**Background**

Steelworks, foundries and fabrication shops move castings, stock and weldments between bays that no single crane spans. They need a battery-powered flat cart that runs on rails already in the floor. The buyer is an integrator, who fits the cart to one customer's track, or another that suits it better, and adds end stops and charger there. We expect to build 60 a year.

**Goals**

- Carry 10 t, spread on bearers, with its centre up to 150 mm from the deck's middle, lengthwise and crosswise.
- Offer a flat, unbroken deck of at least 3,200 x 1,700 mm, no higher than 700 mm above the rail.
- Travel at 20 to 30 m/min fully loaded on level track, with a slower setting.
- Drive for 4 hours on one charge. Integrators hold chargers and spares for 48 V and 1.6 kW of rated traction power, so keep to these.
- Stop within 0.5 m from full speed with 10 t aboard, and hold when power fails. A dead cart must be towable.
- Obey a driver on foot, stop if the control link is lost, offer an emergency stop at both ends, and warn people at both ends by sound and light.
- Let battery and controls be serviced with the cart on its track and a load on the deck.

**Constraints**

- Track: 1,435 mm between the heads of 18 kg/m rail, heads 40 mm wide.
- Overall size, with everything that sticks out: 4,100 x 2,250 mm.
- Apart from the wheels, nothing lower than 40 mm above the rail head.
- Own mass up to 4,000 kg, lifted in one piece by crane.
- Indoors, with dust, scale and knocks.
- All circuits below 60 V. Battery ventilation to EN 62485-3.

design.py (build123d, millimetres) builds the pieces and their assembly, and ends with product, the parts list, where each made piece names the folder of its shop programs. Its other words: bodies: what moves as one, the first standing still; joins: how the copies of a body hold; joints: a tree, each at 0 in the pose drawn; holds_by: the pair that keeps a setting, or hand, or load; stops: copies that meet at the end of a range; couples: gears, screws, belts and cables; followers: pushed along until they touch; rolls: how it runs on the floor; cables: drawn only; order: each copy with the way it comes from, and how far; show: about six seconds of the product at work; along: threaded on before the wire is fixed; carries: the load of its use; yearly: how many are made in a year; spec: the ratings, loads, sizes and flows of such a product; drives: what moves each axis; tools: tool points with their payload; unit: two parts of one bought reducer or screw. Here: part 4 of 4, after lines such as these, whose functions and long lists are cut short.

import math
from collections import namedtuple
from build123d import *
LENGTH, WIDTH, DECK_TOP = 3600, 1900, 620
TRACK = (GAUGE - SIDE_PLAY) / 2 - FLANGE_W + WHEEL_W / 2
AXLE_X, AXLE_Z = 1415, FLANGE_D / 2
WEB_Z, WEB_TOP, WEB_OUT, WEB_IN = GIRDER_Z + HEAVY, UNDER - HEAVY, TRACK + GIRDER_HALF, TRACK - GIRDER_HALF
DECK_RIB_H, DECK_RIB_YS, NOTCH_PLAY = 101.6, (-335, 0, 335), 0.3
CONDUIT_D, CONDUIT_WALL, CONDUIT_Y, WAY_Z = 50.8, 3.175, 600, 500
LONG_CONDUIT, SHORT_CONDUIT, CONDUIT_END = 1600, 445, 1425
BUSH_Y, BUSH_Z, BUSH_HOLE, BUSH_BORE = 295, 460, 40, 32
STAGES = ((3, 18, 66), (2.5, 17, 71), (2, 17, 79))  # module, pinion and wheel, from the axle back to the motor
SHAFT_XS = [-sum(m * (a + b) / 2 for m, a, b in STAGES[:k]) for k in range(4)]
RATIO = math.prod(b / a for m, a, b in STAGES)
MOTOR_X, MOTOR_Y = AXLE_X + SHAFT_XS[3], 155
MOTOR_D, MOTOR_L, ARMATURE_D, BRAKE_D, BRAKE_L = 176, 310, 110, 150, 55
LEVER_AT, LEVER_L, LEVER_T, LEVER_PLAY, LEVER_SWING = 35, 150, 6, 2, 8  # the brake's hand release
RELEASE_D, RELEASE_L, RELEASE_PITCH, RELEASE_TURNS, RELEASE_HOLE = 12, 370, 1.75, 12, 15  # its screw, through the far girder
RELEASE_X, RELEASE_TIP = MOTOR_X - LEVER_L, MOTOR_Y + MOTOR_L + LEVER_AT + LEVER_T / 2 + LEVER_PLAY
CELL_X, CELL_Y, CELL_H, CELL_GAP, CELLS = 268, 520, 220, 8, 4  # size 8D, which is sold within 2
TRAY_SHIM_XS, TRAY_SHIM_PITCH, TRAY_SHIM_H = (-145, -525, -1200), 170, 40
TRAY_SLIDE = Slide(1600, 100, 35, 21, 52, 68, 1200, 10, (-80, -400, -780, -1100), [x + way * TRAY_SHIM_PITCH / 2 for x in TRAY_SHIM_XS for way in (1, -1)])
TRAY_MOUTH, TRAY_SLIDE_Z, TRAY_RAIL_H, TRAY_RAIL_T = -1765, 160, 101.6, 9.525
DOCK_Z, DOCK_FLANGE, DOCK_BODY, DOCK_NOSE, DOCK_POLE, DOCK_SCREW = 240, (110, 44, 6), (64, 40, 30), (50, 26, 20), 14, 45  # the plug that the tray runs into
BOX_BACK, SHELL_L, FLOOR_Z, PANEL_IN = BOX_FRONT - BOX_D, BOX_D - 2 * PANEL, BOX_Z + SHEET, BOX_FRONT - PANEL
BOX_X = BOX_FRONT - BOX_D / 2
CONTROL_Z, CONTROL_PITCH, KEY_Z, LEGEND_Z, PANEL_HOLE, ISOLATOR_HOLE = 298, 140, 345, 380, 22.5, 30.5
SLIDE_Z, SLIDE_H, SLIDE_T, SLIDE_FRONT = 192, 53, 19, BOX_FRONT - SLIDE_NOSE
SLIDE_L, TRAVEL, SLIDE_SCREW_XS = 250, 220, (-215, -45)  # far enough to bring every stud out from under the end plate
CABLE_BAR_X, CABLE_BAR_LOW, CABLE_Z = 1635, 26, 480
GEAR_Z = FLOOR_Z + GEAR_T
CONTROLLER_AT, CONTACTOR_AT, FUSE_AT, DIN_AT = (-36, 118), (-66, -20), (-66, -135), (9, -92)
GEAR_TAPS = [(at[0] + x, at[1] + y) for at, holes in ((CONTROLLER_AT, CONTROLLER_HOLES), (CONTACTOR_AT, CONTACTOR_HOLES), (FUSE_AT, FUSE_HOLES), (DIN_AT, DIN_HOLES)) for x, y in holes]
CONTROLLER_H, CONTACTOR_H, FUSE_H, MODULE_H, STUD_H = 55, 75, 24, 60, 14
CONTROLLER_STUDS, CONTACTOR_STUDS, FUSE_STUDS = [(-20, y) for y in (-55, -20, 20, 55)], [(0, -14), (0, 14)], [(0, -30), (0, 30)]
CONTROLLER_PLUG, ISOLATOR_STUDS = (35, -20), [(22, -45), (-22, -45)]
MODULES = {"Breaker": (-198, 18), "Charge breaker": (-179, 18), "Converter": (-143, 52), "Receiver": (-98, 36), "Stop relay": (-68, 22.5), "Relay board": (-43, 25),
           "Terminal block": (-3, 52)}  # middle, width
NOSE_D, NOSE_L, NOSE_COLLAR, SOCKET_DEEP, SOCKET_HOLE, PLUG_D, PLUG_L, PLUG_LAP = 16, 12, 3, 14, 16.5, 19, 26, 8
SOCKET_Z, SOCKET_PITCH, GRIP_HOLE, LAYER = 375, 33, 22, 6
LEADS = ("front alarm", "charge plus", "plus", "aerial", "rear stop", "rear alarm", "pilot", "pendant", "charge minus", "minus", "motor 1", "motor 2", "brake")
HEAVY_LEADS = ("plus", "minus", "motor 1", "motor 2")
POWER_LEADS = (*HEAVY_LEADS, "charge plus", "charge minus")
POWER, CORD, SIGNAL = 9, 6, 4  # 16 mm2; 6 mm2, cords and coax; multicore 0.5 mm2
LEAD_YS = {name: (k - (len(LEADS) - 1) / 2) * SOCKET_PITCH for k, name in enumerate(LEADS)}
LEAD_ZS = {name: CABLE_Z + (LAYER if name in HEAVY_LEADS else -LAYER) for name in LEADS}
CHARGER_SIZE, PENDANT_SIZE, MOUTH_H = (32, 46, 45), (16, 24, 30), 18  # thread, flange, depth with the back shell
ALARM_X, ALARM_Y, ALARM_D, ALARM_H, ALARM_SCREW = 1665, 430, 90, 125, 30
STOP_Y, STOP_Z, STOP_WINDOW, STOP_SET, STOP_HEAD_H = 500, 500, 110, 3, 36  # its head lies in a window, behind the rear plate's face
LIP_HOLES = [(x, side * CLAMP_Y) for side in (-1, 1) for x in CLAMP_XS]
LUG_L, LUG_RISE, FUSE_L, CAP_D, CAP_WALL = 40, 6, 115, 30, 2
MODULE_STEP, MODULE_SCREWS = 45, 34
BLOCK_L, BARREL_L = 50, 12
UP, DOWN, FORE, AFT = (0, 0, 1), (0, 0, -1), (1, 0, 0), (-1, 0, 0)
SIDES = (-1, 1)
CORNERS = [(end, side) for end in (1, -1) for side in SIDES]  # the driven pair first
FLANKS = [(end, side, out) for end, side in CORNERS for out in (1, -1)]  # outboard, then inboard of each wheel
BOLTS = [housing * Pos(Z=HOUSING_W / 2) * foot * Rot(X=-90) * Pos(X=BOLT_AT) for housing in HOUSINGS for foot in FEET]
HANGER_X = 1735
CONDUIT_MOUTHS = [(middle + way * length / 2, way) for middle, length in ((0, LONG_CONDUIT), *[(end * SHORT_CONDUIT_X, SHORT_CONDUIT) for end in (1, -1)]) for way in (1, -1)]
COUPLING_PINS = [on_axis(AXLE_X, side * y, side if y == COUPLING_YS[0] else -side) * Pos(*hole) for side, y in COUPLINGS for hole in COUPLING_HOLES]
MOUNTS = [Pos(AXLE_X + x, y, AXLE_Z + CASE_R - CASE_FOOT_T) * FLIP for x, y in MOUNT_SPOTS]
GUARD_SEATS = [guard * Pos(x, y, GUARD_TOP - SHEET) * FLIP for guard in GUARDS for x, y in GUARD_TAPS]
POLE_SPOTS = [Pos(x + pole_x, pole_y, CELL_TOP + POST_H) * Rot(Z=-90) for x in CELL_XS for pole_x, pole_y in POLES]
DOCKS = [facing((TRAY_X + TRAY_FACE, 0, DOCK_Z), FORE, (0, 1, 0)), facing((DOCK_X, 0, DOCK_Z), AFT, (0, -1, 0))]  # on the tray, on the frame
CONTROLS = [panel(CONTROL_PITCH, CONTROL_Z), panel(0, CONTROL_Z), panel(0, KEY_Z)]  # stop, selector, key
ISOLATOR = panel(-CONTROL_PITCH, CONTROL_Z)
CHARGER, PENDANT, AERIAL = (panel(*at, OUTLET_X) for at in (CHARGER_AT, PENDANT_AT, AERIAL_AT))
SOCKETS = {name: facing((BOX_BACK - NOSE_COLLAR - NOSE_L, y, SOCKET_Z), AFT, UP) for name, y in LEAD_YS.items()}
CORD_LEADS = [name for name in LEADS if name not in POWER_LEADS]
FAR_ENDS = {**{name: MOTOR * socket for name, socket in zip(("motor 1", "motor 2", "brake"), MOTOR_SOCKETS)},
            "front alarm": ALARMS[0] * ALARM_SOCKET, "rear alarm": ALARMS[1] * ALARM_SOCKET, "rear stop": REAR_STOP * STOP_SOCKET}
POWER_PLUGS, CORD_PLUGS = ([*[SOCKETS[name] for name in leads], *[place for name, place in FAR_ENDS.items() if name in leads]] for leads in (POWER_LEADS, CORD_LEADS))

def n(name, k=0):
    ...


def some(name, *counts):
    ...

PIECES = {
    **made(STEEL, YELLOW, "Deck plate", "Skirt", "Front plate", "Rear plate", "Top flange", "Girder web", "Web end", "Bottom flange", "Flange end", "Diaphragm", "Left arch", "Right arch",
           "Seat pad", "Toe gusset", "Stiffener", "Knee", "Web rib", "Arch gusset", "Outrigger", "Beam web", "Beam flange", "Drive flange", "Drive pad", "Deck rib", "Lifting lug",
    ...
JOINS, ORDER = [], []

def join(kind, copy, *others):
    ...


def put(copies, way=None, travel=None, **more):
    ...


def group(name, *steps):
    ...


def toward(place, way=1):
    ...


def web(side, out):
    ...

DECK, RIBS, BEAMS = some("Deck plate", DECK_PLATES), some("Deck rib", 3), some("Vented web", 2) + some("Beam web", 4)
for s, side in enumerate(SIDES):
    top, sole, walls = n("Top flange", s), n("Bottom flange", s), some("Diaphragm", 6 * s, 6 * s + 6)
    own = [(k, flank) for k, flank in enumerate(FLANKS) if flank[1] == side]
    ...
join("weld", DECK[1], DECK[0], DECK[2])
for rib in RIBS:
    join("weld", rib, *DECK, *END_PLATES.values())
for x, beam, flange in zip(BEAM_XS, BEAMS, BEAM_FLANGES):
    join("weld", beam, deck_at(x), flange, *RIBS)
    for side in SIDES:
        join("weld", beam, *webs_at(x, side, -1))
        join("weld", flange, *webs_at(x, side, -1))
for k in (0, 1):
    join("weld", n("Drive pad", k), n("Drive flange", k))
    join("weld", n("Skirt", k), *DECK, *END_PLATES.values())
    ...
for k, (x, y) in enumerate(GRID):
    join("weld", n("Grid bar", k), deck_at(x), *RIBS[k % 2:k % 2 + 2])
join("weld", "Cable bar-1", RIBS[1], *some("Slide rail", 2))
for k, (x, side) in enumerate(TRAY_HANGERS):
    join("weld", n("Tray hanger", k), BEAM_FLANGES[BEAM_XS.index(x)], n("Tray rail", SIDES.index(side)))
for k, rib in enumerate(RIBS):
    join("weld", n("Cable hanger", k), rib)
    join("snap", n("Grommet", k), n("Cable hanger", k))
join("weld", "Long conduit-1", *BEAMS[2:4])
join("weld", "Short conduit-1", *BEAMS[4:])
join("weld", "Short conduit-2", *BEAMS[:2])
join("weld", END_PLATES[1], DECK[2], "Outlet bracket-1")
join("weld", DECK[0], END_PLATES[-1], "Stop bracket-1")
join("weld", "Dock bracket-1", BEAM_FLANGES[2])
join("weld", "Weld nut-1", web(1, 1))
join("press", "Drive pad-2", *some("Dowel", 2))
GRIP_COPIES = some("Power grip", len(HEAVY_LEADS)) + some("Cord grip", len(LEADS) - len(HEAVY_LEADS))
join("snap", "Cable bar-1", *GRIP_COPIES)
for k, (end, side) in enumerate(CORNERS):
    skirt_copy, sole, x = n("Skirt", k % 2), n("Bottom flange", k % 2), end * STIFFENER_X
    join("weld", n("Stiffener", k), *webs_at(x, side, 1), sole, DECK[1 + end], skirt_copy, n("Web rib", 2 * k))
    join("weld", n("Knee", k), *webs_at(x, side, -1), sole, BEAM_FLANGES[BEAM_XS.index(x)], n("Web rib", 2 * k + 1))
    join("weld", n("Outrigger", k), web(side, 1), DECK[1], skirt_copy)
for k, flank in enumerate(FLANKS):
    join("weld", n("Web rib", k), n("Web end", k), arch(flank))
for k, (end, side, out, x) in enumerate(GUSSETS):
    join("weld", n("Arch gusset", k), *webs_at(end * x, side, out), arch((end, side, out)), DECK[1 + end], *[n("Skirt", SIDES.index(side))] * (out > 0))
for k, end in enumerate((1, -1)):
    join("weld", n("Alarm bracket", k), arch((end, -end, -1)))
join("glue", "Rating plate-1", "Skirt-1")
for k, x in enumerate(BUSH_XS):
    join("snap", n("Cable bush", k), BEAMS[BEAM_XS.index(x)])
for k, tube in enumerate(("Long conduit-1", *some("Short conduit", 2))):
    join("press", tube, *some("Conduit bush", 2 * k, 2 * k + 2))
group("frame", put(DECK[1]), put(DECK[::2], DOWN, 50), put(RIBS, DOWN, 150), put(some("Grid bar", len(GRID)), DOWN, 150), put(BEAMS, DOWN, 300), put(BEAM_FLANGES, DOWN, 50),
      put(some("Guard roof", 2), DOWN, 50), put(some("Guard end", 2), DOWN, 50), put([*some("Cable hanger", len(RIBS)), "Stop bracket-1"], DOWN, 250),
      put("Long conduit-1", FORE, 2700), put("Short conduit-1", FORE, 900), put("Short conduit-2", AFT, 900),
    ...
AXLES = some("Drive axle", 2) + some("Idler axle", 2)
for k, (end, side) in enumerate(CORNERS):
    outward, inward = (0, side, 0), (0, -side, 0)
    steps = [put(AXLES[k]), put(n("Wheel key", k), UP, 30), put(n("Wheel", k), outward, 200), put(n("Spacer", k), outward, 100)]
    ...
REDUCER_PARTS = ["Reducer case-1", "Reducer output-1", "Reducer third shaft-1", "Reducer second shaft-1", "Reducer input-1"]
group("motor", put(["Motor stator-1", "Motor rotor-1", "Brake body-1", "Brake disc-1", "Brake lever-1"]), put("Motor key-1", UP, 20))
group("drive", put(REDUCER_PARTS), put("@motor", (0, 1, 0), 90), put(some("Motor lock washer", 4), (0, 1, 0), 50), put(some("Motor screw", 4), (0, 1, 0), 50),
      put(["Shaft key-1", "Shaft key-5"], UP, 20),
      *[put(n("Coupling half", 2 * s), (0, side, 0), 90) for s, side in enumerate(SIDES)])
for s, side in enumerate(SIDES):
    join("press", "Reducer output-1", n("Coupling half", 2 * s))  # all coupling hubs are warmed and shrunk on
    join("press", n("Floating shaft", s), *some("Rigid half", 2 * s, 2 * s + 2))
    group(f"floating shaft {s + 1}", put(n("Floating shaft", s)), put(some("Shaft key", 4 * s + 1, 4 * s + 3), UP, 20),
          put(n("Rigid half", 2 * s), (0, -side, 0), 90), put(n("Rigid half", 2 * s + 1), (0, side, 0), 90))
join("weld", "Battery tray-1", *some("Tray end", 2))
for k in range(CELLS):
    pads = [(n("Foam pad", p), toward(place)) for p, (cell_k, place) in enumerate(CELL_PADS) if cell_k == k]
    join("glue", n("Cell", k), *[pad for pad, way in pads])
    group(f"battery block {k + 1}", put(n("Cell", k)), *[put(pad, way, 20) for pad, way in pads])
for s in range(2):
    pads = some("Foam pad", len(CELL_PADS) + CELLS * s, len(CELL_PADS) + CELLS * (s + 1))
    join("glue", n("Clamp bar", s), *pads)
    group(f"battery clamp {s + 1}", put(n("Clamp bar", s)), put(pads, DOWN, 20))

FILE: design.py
for k in range(len(POLE_SPOTS)):
    join("press", n("Pole cap", k), n("Pole screw", k))
group("battery", put("Battery tray-1"), put(some("Tray end", 2), UP, 250),
      put(["Tray slide outer-1", "Tray slide inner-1", "Tray slide lever-1"], (0, -1, 0), 60), put(some("Tray screw", 4), path=[[0, 40, 0], [0, 0, 260]]),
      put(["Tray slide outer-2", "Tray slide inner-2"], (0, 1, 0), 60), put(some("Tray screw", 4, 8), path=[[0, -40, 0], [0, 0, 260]]),
      put("Handle-1", AFT, 30), put(some("Handle screw", 2), path=[[40, 0, 0], [0, 0, 260]]), put("Tray plug-1", FORE, 30), put(some("Plug screw", 2), FORE, 70),
      *[put(f"@battery block {k + 1}", UP, 260) for k in range(CELLS)], *[put(f"@battery clamp {s + 1}", UP, 30) for s in range(2)],
      put(some("Clamp bolt", len(LIP_HOLES)), UP, 40), put(some("Clamp nut", len(LIP_HOLES)), DOWN, 25),
      put(["Pole fuse-1", *some("Cable lug", len(POLE_SPOTS) - 1)], UP, 30), *[put(some(name, len(POLE_SPOTS)), UP, 30) for name in ("Pole lock washer", "Pole screw", "Pole cap")])

# Control drawer
RAIL_UNITS = [n(name) for name in MODULES]
join("weld", "Box shell-1", "Box front-1", "Box back-1")
join("press", "Box shell-1", *some("Clinch nut", 4))
join("snap", "DIN rail-1", *RAIL_UNITS)
join("glue", "Box front-1", *some("Legend plate", 3))
join("glue", "Box lid-1", "Lid gasket-1")
group("drawer lid", put("Box lid-1"), put("Lid gasket-1", DOWN, 20))
group("gear plate", put("Mounting plate-1"), put(["Controller-1", "Contactor-1", "Main fuse-1", "DIN rail-1"], UP, 30),
      put(some("Unit screw", len(GEAR_TAPS) - 2) + some("DIN screw", 2), UP, 100), put(RAIL_UNITS, UP, 30))
group("drawer", put("Box shell-1"), put(some("Clinch nut", 4), DOWN, 10), put("Box front-1", FORE, 20), put("Box back-1", AFT, 20),
      put(["Slide outer-1", "Slide inner-1", "Slide lever-1"], (0, -1, 0), 30), put(some("Slide screw", 2), path=[[0, 40, 0], [0, 0, 260]]),
      put(["Slide outer-2", "Slide inner-2"], (0, 1, 0), 30), put(some("Slide screw", 2, 4), path=[[0, -40, 0], [0, 0, 260]]),
      put("@gear plate", UP, 260), put(some("Floor screw", 4), DOWN, 20),
      put("Isolator-1", path=[[-45, 0, 0], [0, 0, 160]]), put("Isolator nut-1", FORE, 50), put("Isolator knob-1", FORE, 40),
      put(["Stop button-1", "Selector-1", "Key switch-1"], FORE, 30), put(some("Contact block", 3), AFT, 20), put(some("Legend plate", 3), FORE, 10),
      put(some("Power socket", len(POWER_LEADS)) + some("Cord socket", len(CORD_LEADS)), AFT, 20), put(some("Panel nut", len(LEADS)), FORE, 20),
      put("@drawer lid", UP, 20), put(some("Lid screw", 4), UP, 20), put(some("Power plug", len(POWER_LEADS)) + some("Cord plug", len(CORD_LEADS)), AFT, 20))

# Final assembly, from below, with the frame on trestles. The leads come made up and tested, and the drawer is plugged to them as it goes in.
ORDER += [put("@frame"), put("Rating plate-1", (0, -1, 0), 10), *[put(n("Cable bush", k), path=[[260, 0, 0], [0, 0, -500]]) for k in range(3)],
          put(some("Grommet", len(RIBS)), path=[[0, 130, 0], [0, 0, -500]]),
          *[put(n("Conduit bush", k), path=[[140 * way, 0, 0], [0, -150, 0], [0, 0, -550]]) for k, (x, way) in enumerate(CONDUIT_MOUTHS)],
          put(GRIP_COPIES, path=[[20, 0, 0], [0, 0, -500]]),
          put(["Charging socket-1", "Pendant socket-1", "Aerial-1"], FORE, 140), put(["Socket nut-1", *some("Panel nut", len(LEADS), len(LEADS) + 2)], path=[[-50, 0, 0], [0, 0, -400]]),
          put(["Charging cap-1", "Pendant cap-1"], FORE, 90),
          put("Stop box-1", AFT, 130), put(some("Stop screw", 2), path=[[130, 0, 0], [0, 0, -500]]), put("Stop button-2", AFT, 60),
          put("Harness plug-1", path=[[-30, 0, 0], [0, 0, -300]]), put(some("Plug screw", 2, 4), path=[[-80, 0, 0], [0, 0, -300]]),
          put("Release screw-1", (0, 1, 0), 480), *[put(n("Release nut", k), path=[[0, -190, 0], [0, 0, -250]]) for k in (0, 1)],
          put("Release nut-3", (0, 1, 0), 120), put("Release knob-1", (0, 1, 0), 120), put(some("Dowel", 2), DOWN, 300)]
for k, (end, side) in enumerate(CORNERS):
    ORDER.append(put(f"@wheel set {k + 1}", path=[[end * 20, 0, -20], [0, 0, -420]]))
for k, bolt in enumerate(BOLTS):
    end, side, out = FLANKS[k // 2]
    way_in = [[42 * v for v in toward(bolt)], [end * 40 * (toward(bolt) == UP), side * out * (250 if out > 0 else 85), 0], [0, 0, -420]]
    ORDER += [put(n("Seat shim", k), path=[[end * 165 * (toward(bolt) == UP), 0, -165 * (toward(bolt) != UP)], [0, 0, -320]]),
              put(n("Housing bolt", k), toward(bolt, -1), 500), put(n("Housing washer", k), path=way_in), put(n("Housing nut", k), path=way_in)]
ORDER += [put("@drive", DOWN, 350), *[put(some(name, len(MOUNTS)), DOWN, 250) for name in ("Mount lock washer", "Mount bolt")],
          put([*some("Power plug", len(POWER_LEADS), len(POWER_PLUGS)), n("Cord plug", len(CORD_LEADS))], path=[[0, 0, 15], [50, 0, 0], [0, 0, -350]]),
          put("@floating shaft 1", DOWN, 300), put("@floating shaft 2", DOWN, 300)]
for k, pin in enumerate(COUPLING_PINS):  # each nut is held to the flange in a spanner while its screw goes in
    clear = [[pin.position.X - AXLE_X, 0, 0], [0, 0, -280]]
    ORDER += [put(n("Coupling nut", k), path=clear), put(n("Coupling screw", k), path=[[45 * v for v in toward(pin)], *clear])]
ORDER += [put(some("Coupling guard", 2), DOWN, 300), *[put(some(name, len(GUARD_SEATS)), DOWN, 250) for name in ("Guard lock washer", "Guard bolt")],
          put("@battery", AFT, 1700), put(some("Tray shim", 2 * len(TRAY_SHIM_XS)), DOWN, 120),
          *[put(some(name, 6 * s, 6 * s + 6), (0, side, 0), 35) for name in ("Tray washer", "Tray bolt") for s, side in enumerate(SIDES)],
          put("@drawer", FORE, 340), put(some("Slide shim", 2), DOWN, 80), *[put(n("Slide shim", 2 + s), (0, side, 0), 25) for s, side in enumerate(SIDES)],
          *[put(some(name, 2 * s, 2 * s + 2), (0, side, 0), 25) for name in ("Rail washer", "Rail screw") for s, side in enumerate(SIDES)],
          put(some("Alarm", 2), DOWN, 150), *[put(some("Alarm screw", 2 * k, 2 * k + 2), path=[[0, 0, 25], [0, end * 80, 0], [0, 0, -400]]) for k, end in enumerate((1, -1))],
          *[put(n("Cord plug", len(CORD_LEADS) + 1 + k), path=[[x, 0, 0], [0, 0, -500]]) for k, x in enumerate((-15, 15, 100))]]


def turning(k):
    """What turns with a wheel."""
    return [n("Wheel", k), AXLES[k], n("Wheel key", k), n("Spacer", k), *some("Bearing inner ring", 2 * k, 2 * k + 2), *some("Lock nut", 2 * k, 2 * k + 2),
            *some("Tab washer", 2 * k, 2 * k + 2)]


def sliding(*groups):
    """What is built into these groups, but for the slides' fixed members."""
    copies = [copy for part in ORDER if part.get("group", "").startswith(groups) for step in part["steps"] for copy in step["put"]]
    return [copy for copy in copies if not copy.startswith("@") and "outer" not in copy]


BODIES = {
    "frame": [DECK[1]],
    "drive axle": [*turning(0), *turning(1), "Reducer output-1", *some("Floating shaft", 2), *some("Coupling half", 4), *some("Rigid half", 4), *some("Shaft key", 8),
                   *some("Coupling screw", len(COUPLING_PINS)), *some("Coupling nut", len(COUPLING_PINS))],
    "near idler": turning(2),
    "far idler": turning(3),
    "third shaft": ["Reducer third shaft-1"],
    "second shaft": ["Reducer second shaft-1"],
    "rotor": ["Reducer input-1", "Motor rotor-1", "Motor key-1", "Brake disc-1"],
    "brake lever": ["Brake lever-1"],
    "brake release": ["Release screw-1", *some("Release nut", 3), "Release knob-1"],
    "drawer": sliding("gear plate", "drawer"),
    "battery": sliding("battery"),
}
GEAR_TRAIN = ("drive axle", "third shaft", "second shaft", "rotor")


def leg(body, d, corners):
    """Points and directions along straight runs, with bends of three and a half diameters."""
    points = [Vector(*corner) for corner in corners]
    ways = [(b - a).normalized() for a, b in zip(points, points[1:])]
    through = [(points[0], ways[0])]
    for corner, before, after in zip(points[1:], ways, ways[1:]):
        back = 3.5 * d * math.tan(math.radians(before.get_angle(after)) / 2)
        through += [(corner - before * back, before), (corner + after * back, after)]
    return [[body, [round(v, 2) for v in at], [round(v, 4) for v in way]] for at, way in [*through, (points[-1], ways[-1])]]


def cable(d, colour, **runs):
    return {"d": d, "finish": f"{colour} rubber", "through": [point for body, corners in runs.items() for point in leg(body, d, corners)]}


def spot(place, x=0, y=0, z=0):
    return tuple((place * Pos(x, y, z)).position)


def over(start, end, z):
    """Up from one terminal, across at a height, and down onto another."""
    return [start, (*start[:2], z), (*end[:2], z), end]

def lead(name, colour, run, end, reach=None, *via):
    """From a run on the frame along its lane to its grip and round the rolling loop to its plug; then from the socket to a terminal."""
    d, y, z = POWER if name in HEAVY_LEADS else CORD, LEAD_YS[name], LEAD_ZS[name]
    tail, back = spot(SOCKETS[name], z=PLUG_L), (BOX_BACK + SOCKET_DEEP, y, SOCKET_Z)
    outside = cable(d, colour, frame=[*run, (LANES[name], y, z), (tail[0], y, z)])
    outside["through"].append(["drawer", [round(v, 2) for v in tail], list(FORE)])
    return [outside, cable(d, colour, drawer=[back, (reach or end[0], y, SOCKET_Z), *via, end])]


def from_switch(place, end, *via):
    start = spot(place, z=-BLOCK_L)
    return cable(SIGNAL, "grey", drawer=[start, (end[0], *start[1:]), *via, end])


def on_gear(at, offset, high):
    return (BOX_X + at[0] + offset[0], at[1] + offset[1], GEAR_Z + high)


def terminal(name, row, y=0):
    return on_gear((DIN_AT[0], MODULES[name][0]), (row * MODULE_SCREWS, y), MODULE_STEP)


def beside(stud, x=0, y=0):
    return (stud[0] + 7 * x, stud[1] + 7 * y, stud[2])


def above(end, z):
    return (*end[:2], z)


def in_conduit(name, x):
    return (x, CONDUIT_Y + CONDUIT_SPOTS[name][0], WAY_Z + CONDUIT_SPOTS[name][1])


def conduit_exit(name):
    """Out of the conduit, inside the arch gusset, to its lane."""
    x, y = CONDUIT_END + 45 + 1.5 * CONDUIT_SPOTS[name][0], CONDUIT_FAN + LANES[name] - HANGER_X
    return [in_conduit(name, x), (x + 60, y, LEAD_ZS[name]), (LANES[name], y, LEAD_ZS[name])]


def battery_run(name, side):
    """From the harness plug, through the bushes in the two middle cross beams, into the front conduit."""
    start, z, turn = spot(DOCKS[1], side * DOCK_POLE, *DOCK_EXIT), BUSH_Z + side * LAYER, 770 - side * 10
    return [start, above(start, z), (start[0], BUSH_Y, z), (turn, BUSH_Y, z), in_conduit(name, turn + 100), *conduit_exit(name)]


def motor_run(name, y, z):
    """From a plug on the motor, through the bush in the front cross beam, to its lane."""
    start, y, z = spot(FAR_ENDS[name], z=PLUG_L), BUSH_Y + y, BUSH_Z + z
    return [start, above(start, z), (start[0] + 110, y, z), (LANES[name], y, z), (LANES[name], BUSH_Y - 65, LEAD_ZS[name])]


def outlet_run(name, start, back):
    """From the back of an outlet, over the bracket, and up into its lane."""
    x, y, z = LANES[name], OUTLET_FAN + LANES[name] - HANGER_X, CABLE_Z - 35
    return [start, (back, *start[1:]), (back, y, z), (x, y, z), (x, DECK_RIB_YS[-1] + 30, LEAD_ZS[name])]


def alarm_run(name, end, z):
    start = spot(FAR_ENDS[name], z=PLUG_L)
    return [start, (end * ALARM_RISE, *start[1:]), (end * ALARM_RISE, start[1], z)]


def pole_lead(start, side):
    """Along the middle of the lids, and down into the tray's plug."""
    end = spot(DOCKS[0], side * DOCK_POLE, *DOCK_EXIT)
    return [start, (start[0], end[1], start[2]), above(end, start[2]), end]


B_PLUS, B_MINUS, M_ONE, M_TWO = (on_gear(CONTROLLER_AT, stud, CONTROLLER_H + STUD_H) for stud in CONTROLLER_STUDS)
LINE_IN, LINE_OUT = (on_gear(CONTACTOR_AT, stud, CONTACTOR_H + STUD_H) for stud in CONTACTOR_STUDS)
FUSE_IN, FUSE_OUT = (on_gear(FUSE_AT, stud, FUSE_H + STUD_H) for stud in FUSE_STUDS)
CUT_IN, CUT_OUT = (spot(ISOLATOR, x, 30 + STUD_H, z) for x, z in ISOLATOR_STUDS)
LOGIC, COIL_OUT, BRAKE_OUT = (on_gear(CONTROLLER_AT, (CONTROLLER_PLUG[0], CONTROLLER_PLUG[1] + y), CONTROLLER_H + STUD_H) for y in (-22, 0, 22))
COIL_PLUS, COIL_MINUS = (on_gear(CONTACTOR_AT, (17, y), CONTACTOR_H) for y in (-6, 6))
LUG_ENDS = [spot(place, LUG_L if k else FUSE_L, 0, LUG_RISE) for k, place in enumerate(POLE_SPOTS)]
DOCK_EXIT, LINK_Y, ALARM_RISE, STRIP = (DOCK_BODY[1] / 2, DOCK_FLANGE[2] + DOCK_BODY[2] / 2), 120, 1552, "Terminal block"
LANES = {"motor 2": 1675, "motor 1": 1688, "minus": 1730, "plus": 1760, "brake": 1700, "front alarm": 1712,
         "charge minus": 1712, "pendant": 1724, "pilot": 1732, "rear alarm": 1740, "rear stop": 1748, "aerial": 1756, "charge plus": 1764}  # in front of the cable bar
CONDUIT_FAN, OUTLET_FAN = 495, 450  # where the leads spread into their lanes
CONDUIT_SPOTS = {"minus": (-8, 8), "plus": (8, 8), "rear alarm": (-8, -8), "rear stop": (8, -8)}
CHARGE_IN, ALARM_IN = terminal("Charge breaker", -1), terminal("Relay board", -1, -6)

# Supply rails
# 48 V, 40 A rated and 100 A at starting: four blocks in series - 150 A fuse on the plus pole - tray plug - isolator - 100 A fuse - contactor - controller B+ and B-; 16 mm2.
#   With the isolator off, only its own input stud is live, under a boot; with the tray drawn out, nothing on the cart is.
# 48 V, 6 A: isolator - breaker - key - controller logic and converter; and on through two contacts of the stop relay to the contactor's coil and the brake.
#   The controller precharges its capacitors, and only then switches the coil's other end; it drops the coil on any fault of its own.
# 24 V, 2.5 A: converter - stop relay, receiver, relays and both alarms.
# Stop loop, two channels into the stop relay: front stop - rear stop - charger's pilot - the driver's stop. The driver's stop is the receiver's pair of stop relays,
#   which open on the handset's stop button and on loss of signal, or the pendant's stop button, whose plug takes the radio's place in the loop.
#   Any of them opens the contactor and drops the brake, whatever relays and controller do. The relay stays out until the key is turned to reset.
# 57 V, 30 A when charging, with the isolator on and the key off: capped touch-proof socket - 40 A breaker - isolator's output, and B-; 6 mm2.
# Motor: controller M1 and M2, two 16 mm2 cables. The controller holds it to 100 A (1,633 N m), and to 40 A after 30 s.
# Brake, its release switch and the motor's thermostat: one six-core cord to the controller, which stops if the brake has not lifted, is released by hand, or the winding is hot.
# Key, selector, front stop, pilot and pendant: cords to the terminal block. Rear stop: a cord to the stop relay. Alarms: cords from the relay board. Aerial: coax to the receiver.
# All is under 60 V and insulated from the frame, so nothing is earthed. There is no encoder or fan.
# The lugs, boots and ferrules inside the drawer are left out
CABLES = [
    *[cable(POWER, "black", battery=[a, (a[0], LINK_Y, a[2]), (b[0], LINK_Y, b[2]), b]) for a, b in zip(LUG_ENDS[1:-1:2], LUG_ENDS[2::2])],
    cable(POWER, "red", battery=pole_lead(LUG_ENDS[0], -1)),
    cable(POWER, "black", battery=pole_lead(LUG_ENDS[-1], 1)),
    *lead("plus", "red", battery_run("plus", 1), CUT_IN, 1650, above(CUT_IN, SOCKET_Z)),
    *lead("minus", "black", battery_run("minus", -1), B_MINUS),
    *lead("motor 1", "black", motor_run("motor 1", 5, 6), M_ONE),
    *lead("motor 2", "black", motor_run("motor 2", -7, 0), M_TWO),
    *lead("brake", "grey", motor_run("brake", 5, -7), BRAKE_OUT, 1635, above(BRAKE_OUT, SOCKET_Z)),
    *lead("rear stop", "grey", [spot(FAR_ENDS["rear stop"], z=PLUG_L), (-1590, STOP_Y, STOP_Z), in_conduit("rear stop", -1520), *conduit_exit("rear stop")], terminal("Stop relay", -1)),
    *lead("rear alarm", "grey", [*alarm_run("rear alarm", -1, 440), in_conduit("rear alarm", -1480), *conduit_exit("rear alarm")], terminal("Relay board", -1, 6)),
    *lead("front alarm", "grey", [*alarm_run("front alarm", 1, LEAD_ZS["front alarm"]), (LANES["front alarm"], -ALARM_Y, LEAD_ZS["front alarm"])],
          ALARM_IN, 1586, (1586, ALARM_IN[1], 325), above(ALARM_IN, 325)),
    *lead("charge plus", "red", outlet_run("charge plus", spot(CHARGER, 8, 0, -CHARGER_SIZE[2]), 1634), CHARGE_IN, 1576, (1576, CHARGE_IN[1], 320), above(CHARGE_IN, 320)),
    *lead("charge minus", "black", outlet_run("charge minus", spot(CHARGER, -8, 0, -CHARGER_SIZE[2]), 1650), beside(B_MINUS, y=-1)),
    *lead("pilot", "grey", outlet_run("pilot", spot(CHARGER, z=-CHARGER_SIZE[2]), 1642), terminal(STRIP, -1, -8)),
    *lead("pendant", "grey", outlet_run("pendant", spot(PENDANT, z=-PENDANT_SIZE[2]), 1665), terminal(STRIP, -1, 22)),
    *lead("aerial", "black", outlet_run("aerial", spot(AERIAL, z=-14), 1680), terminal("Receiver", -1)),
    *[cable(POWER, "red", drawer=over(start, end, z)) for start, end, z in ((CUT_OUT, FUSE_IN, 385), (FUSE_OUT, LINE_IN, 300), (LINE_OUT, B_PLUS, 300))],
    cable(CORD, "red", drawer=over(terminal("Charge breaker", 1), beside(FUSE_IN, x=1), 275)),
    from_switch(CONTROLS[0], terminal(STRIP, 1, 20), above(terminal(STRIP, 1, 20), CONTROL_Z)),
    from_switch(CONTROLS[1], terminal(STRIP, 1.2, 3)),
    from_switch(CONTROLS[2], terminal(STRIP, 0.8, 3)),
    *[cable(SIGNAL, colour, drawer=over(start, end, z)) for colour, start, end, z in (
        ("red", beside(FUSE_IN, y=-1), terminal("Breaker", -1), 250),
        ("red", terminal("Breaker", 1.2), terminal(STRIP, 1.2, -22), 258),
        ("black", beside(B_MINUS, x=1), terminal(STRIP, -1.2, 14), 275),
        ("grey", terminal(STRIP, 0.8, -22), terminal("Converter", 0.8, -15), 258),
        ("grey", terminal("Converter", 1), terminal("Receiver", 1, -8), 245),
        ("grey", terminal("Receiver", 1), terminal("Stop relay", 1), 245),
        ("grey", terminal("Stop relay", 1, 7), terminal(STRIP, 1, -14), 245),
        ("grey", terminal("Receiver", -0.8, 10), terminal("Relay board", -0.8, -7), 245),
        ("grey", terminal("Relay board", -0.8, 7), terminal(STRIP, -0.8), 245),
        ("grey", terminal(STRIP, -0.8, 12), LOGIC, 268),
        ("grey", terminal("Stop relay", -1.2), COIL_PLUS, 275),
        ("grey", COIL_MINUS, COIL_OUT, 288))],
]

product = {
    "name": "Battery rail transfer cart, 10 t",
    "yearly": 60,
    "pieces": PIECES,
    "bodies": BODIES,
    "joins": JOINS,
    # The levers unlock the slides, and the couplings flex, inside their bought units; neither has a joint of its own
    "joints": [
        *[{"name": name, "type": "hinge", "on": "frame", "moves": name, "at": [AXLE_X + x, 0, AXLE_Z], "axis": [0, 1, 0]} for name, x in zip(GEAR_TRAIN, SHAFT_XS)],
        *[{"name": name, "type": "hinge", "on": "frame", "moves": name, "at": [-AXLE_X, side * TRACK, AXLE_Z], "axis": [0, 1, 0]} for name, side in zip(("near idler", "far idler"), SIDES)],
        {"name": "drawer", "type": "slide", "on": "frame", "moves": "drawer", "at": [SLIDE_FRONT, 0, SLIDE_Z], "axis": [1, 0, 0], "range": [0, TRAVEL], "holds_by": ["Slide inner-1", "Slide outer-1"]},
        {"name": "battery", "type": "slide", "on": "frame", "moves": "battery", "at": [TRAY_MOUTH, 0, TRAY_SLIDE_Z], "axis": [-1, 0, 0], "range": [0, TRAY_SLIDE.travel],
         "holds_by": ["Tray slide inner-1", "Tray slide outer-1"]},
        # For towing: the knob on the far side screws the brake's lever over, and the thread keeps it there.
        {"name": "brake release", "type": "screw", "on": "frame", "moves": "brake release", "at": [RELEASE_X, WEB_OUT, AXLE_Z], "axis": [0, -1, 0], "pitch": RELEASE_PITCH,
         "range": [0, 360 * RELEASE_TURNS]},
        {"name": "brake lever", "type": "hinge", "on": "frame", "moves": "brake lever", "at": [MOTOR_X, MOTOR_Y + MOTOR_L + LEVER_AT, AXLE_Z], "axis": [0, 0, 1], "range": [0, LEVER_SWING]},
    ],
    "stops": [*[{"joint": "drawer", "at": at, "between": ["Slide inner-1", "Slide outer-1"]} for at in (0, TRAVEL)],
              *[{"joint": "battery", "at": at, "between": ["Tray slide inner-1", "Tray slide outer-1"]} for at in (0, TRAY_SLIDE.travel)],
              {"joint": "brake release", "at": 0, "between": ["Release nut-1", web(1, -1)]},
              {"joint": "brake release", "at": 360 * RELEASE_TURNS, "between": ["Release nut-3", "Weld nut-1"]}],
    "followers": [{"joint": "brake lever", "between": ["Brake lever-1", "Release screw-1"], "toward": -1}],
    "couples": [{"follows": GEAR_TRAIN[k + 1], "drive": GEAR_TRAIN[k], "ratio": -wheel_teeth / pinion_teeth, "between": [REDUCER_PARTS[k + 2], REDUCER_PARTS[k + 1]], "unit": True}
                for k, (module, pinion_teeth, wheel_teeth) in enumerate(STAGES)],
    # 10.2 N m at 1,500 rpm through the reducer, at 90%; two and a half times that at starting
    "drives": [{"joint": "drive axle", "by": ["Motor stator-1", "Motor rotor-1"], "rated": round(10.2 * RATIO * 0.9), "peak": round(2.5 * 10.2 * RATIO * 0.9), "speed": round(1500 * 6 / RATIO), "brake": True}],
    "rolls": {"along": [1, 0, 0], "wheels": [["drive axle", "Wheel-1"], ["drive axle", "Wheel-2"], ["near idler", "Wheel-3"], ["far idler", "Wheel-4"]], "driven_by": "drive axle"},
    "tools": [{"on": DECK[1], "at": [0, 0, DECK_TOP], "payload_kg": 10000}],
    "carries": [{"on": DECK, "newtons": 98100}],
    "cables": CABLES,
    "order": ORDER,
    "show": [{"move": {"drive axle": 270}, "seconds": 2.2}, {"move": {"drive axle": 0}, "seconds": 2.2},
             {"move": {"drawer": TRAVEL, "battery": TRAY_SLIDE.travel}, "seconds": 1.3}, {"move": {"drawer": 0, "battery": 0}, "seconds": 1.3}],
    "spec": {"grams": 3500000, "size": [None, None, DECK_TOP], "volts": 48, "watts": 1600, "run_hours": 4},
}
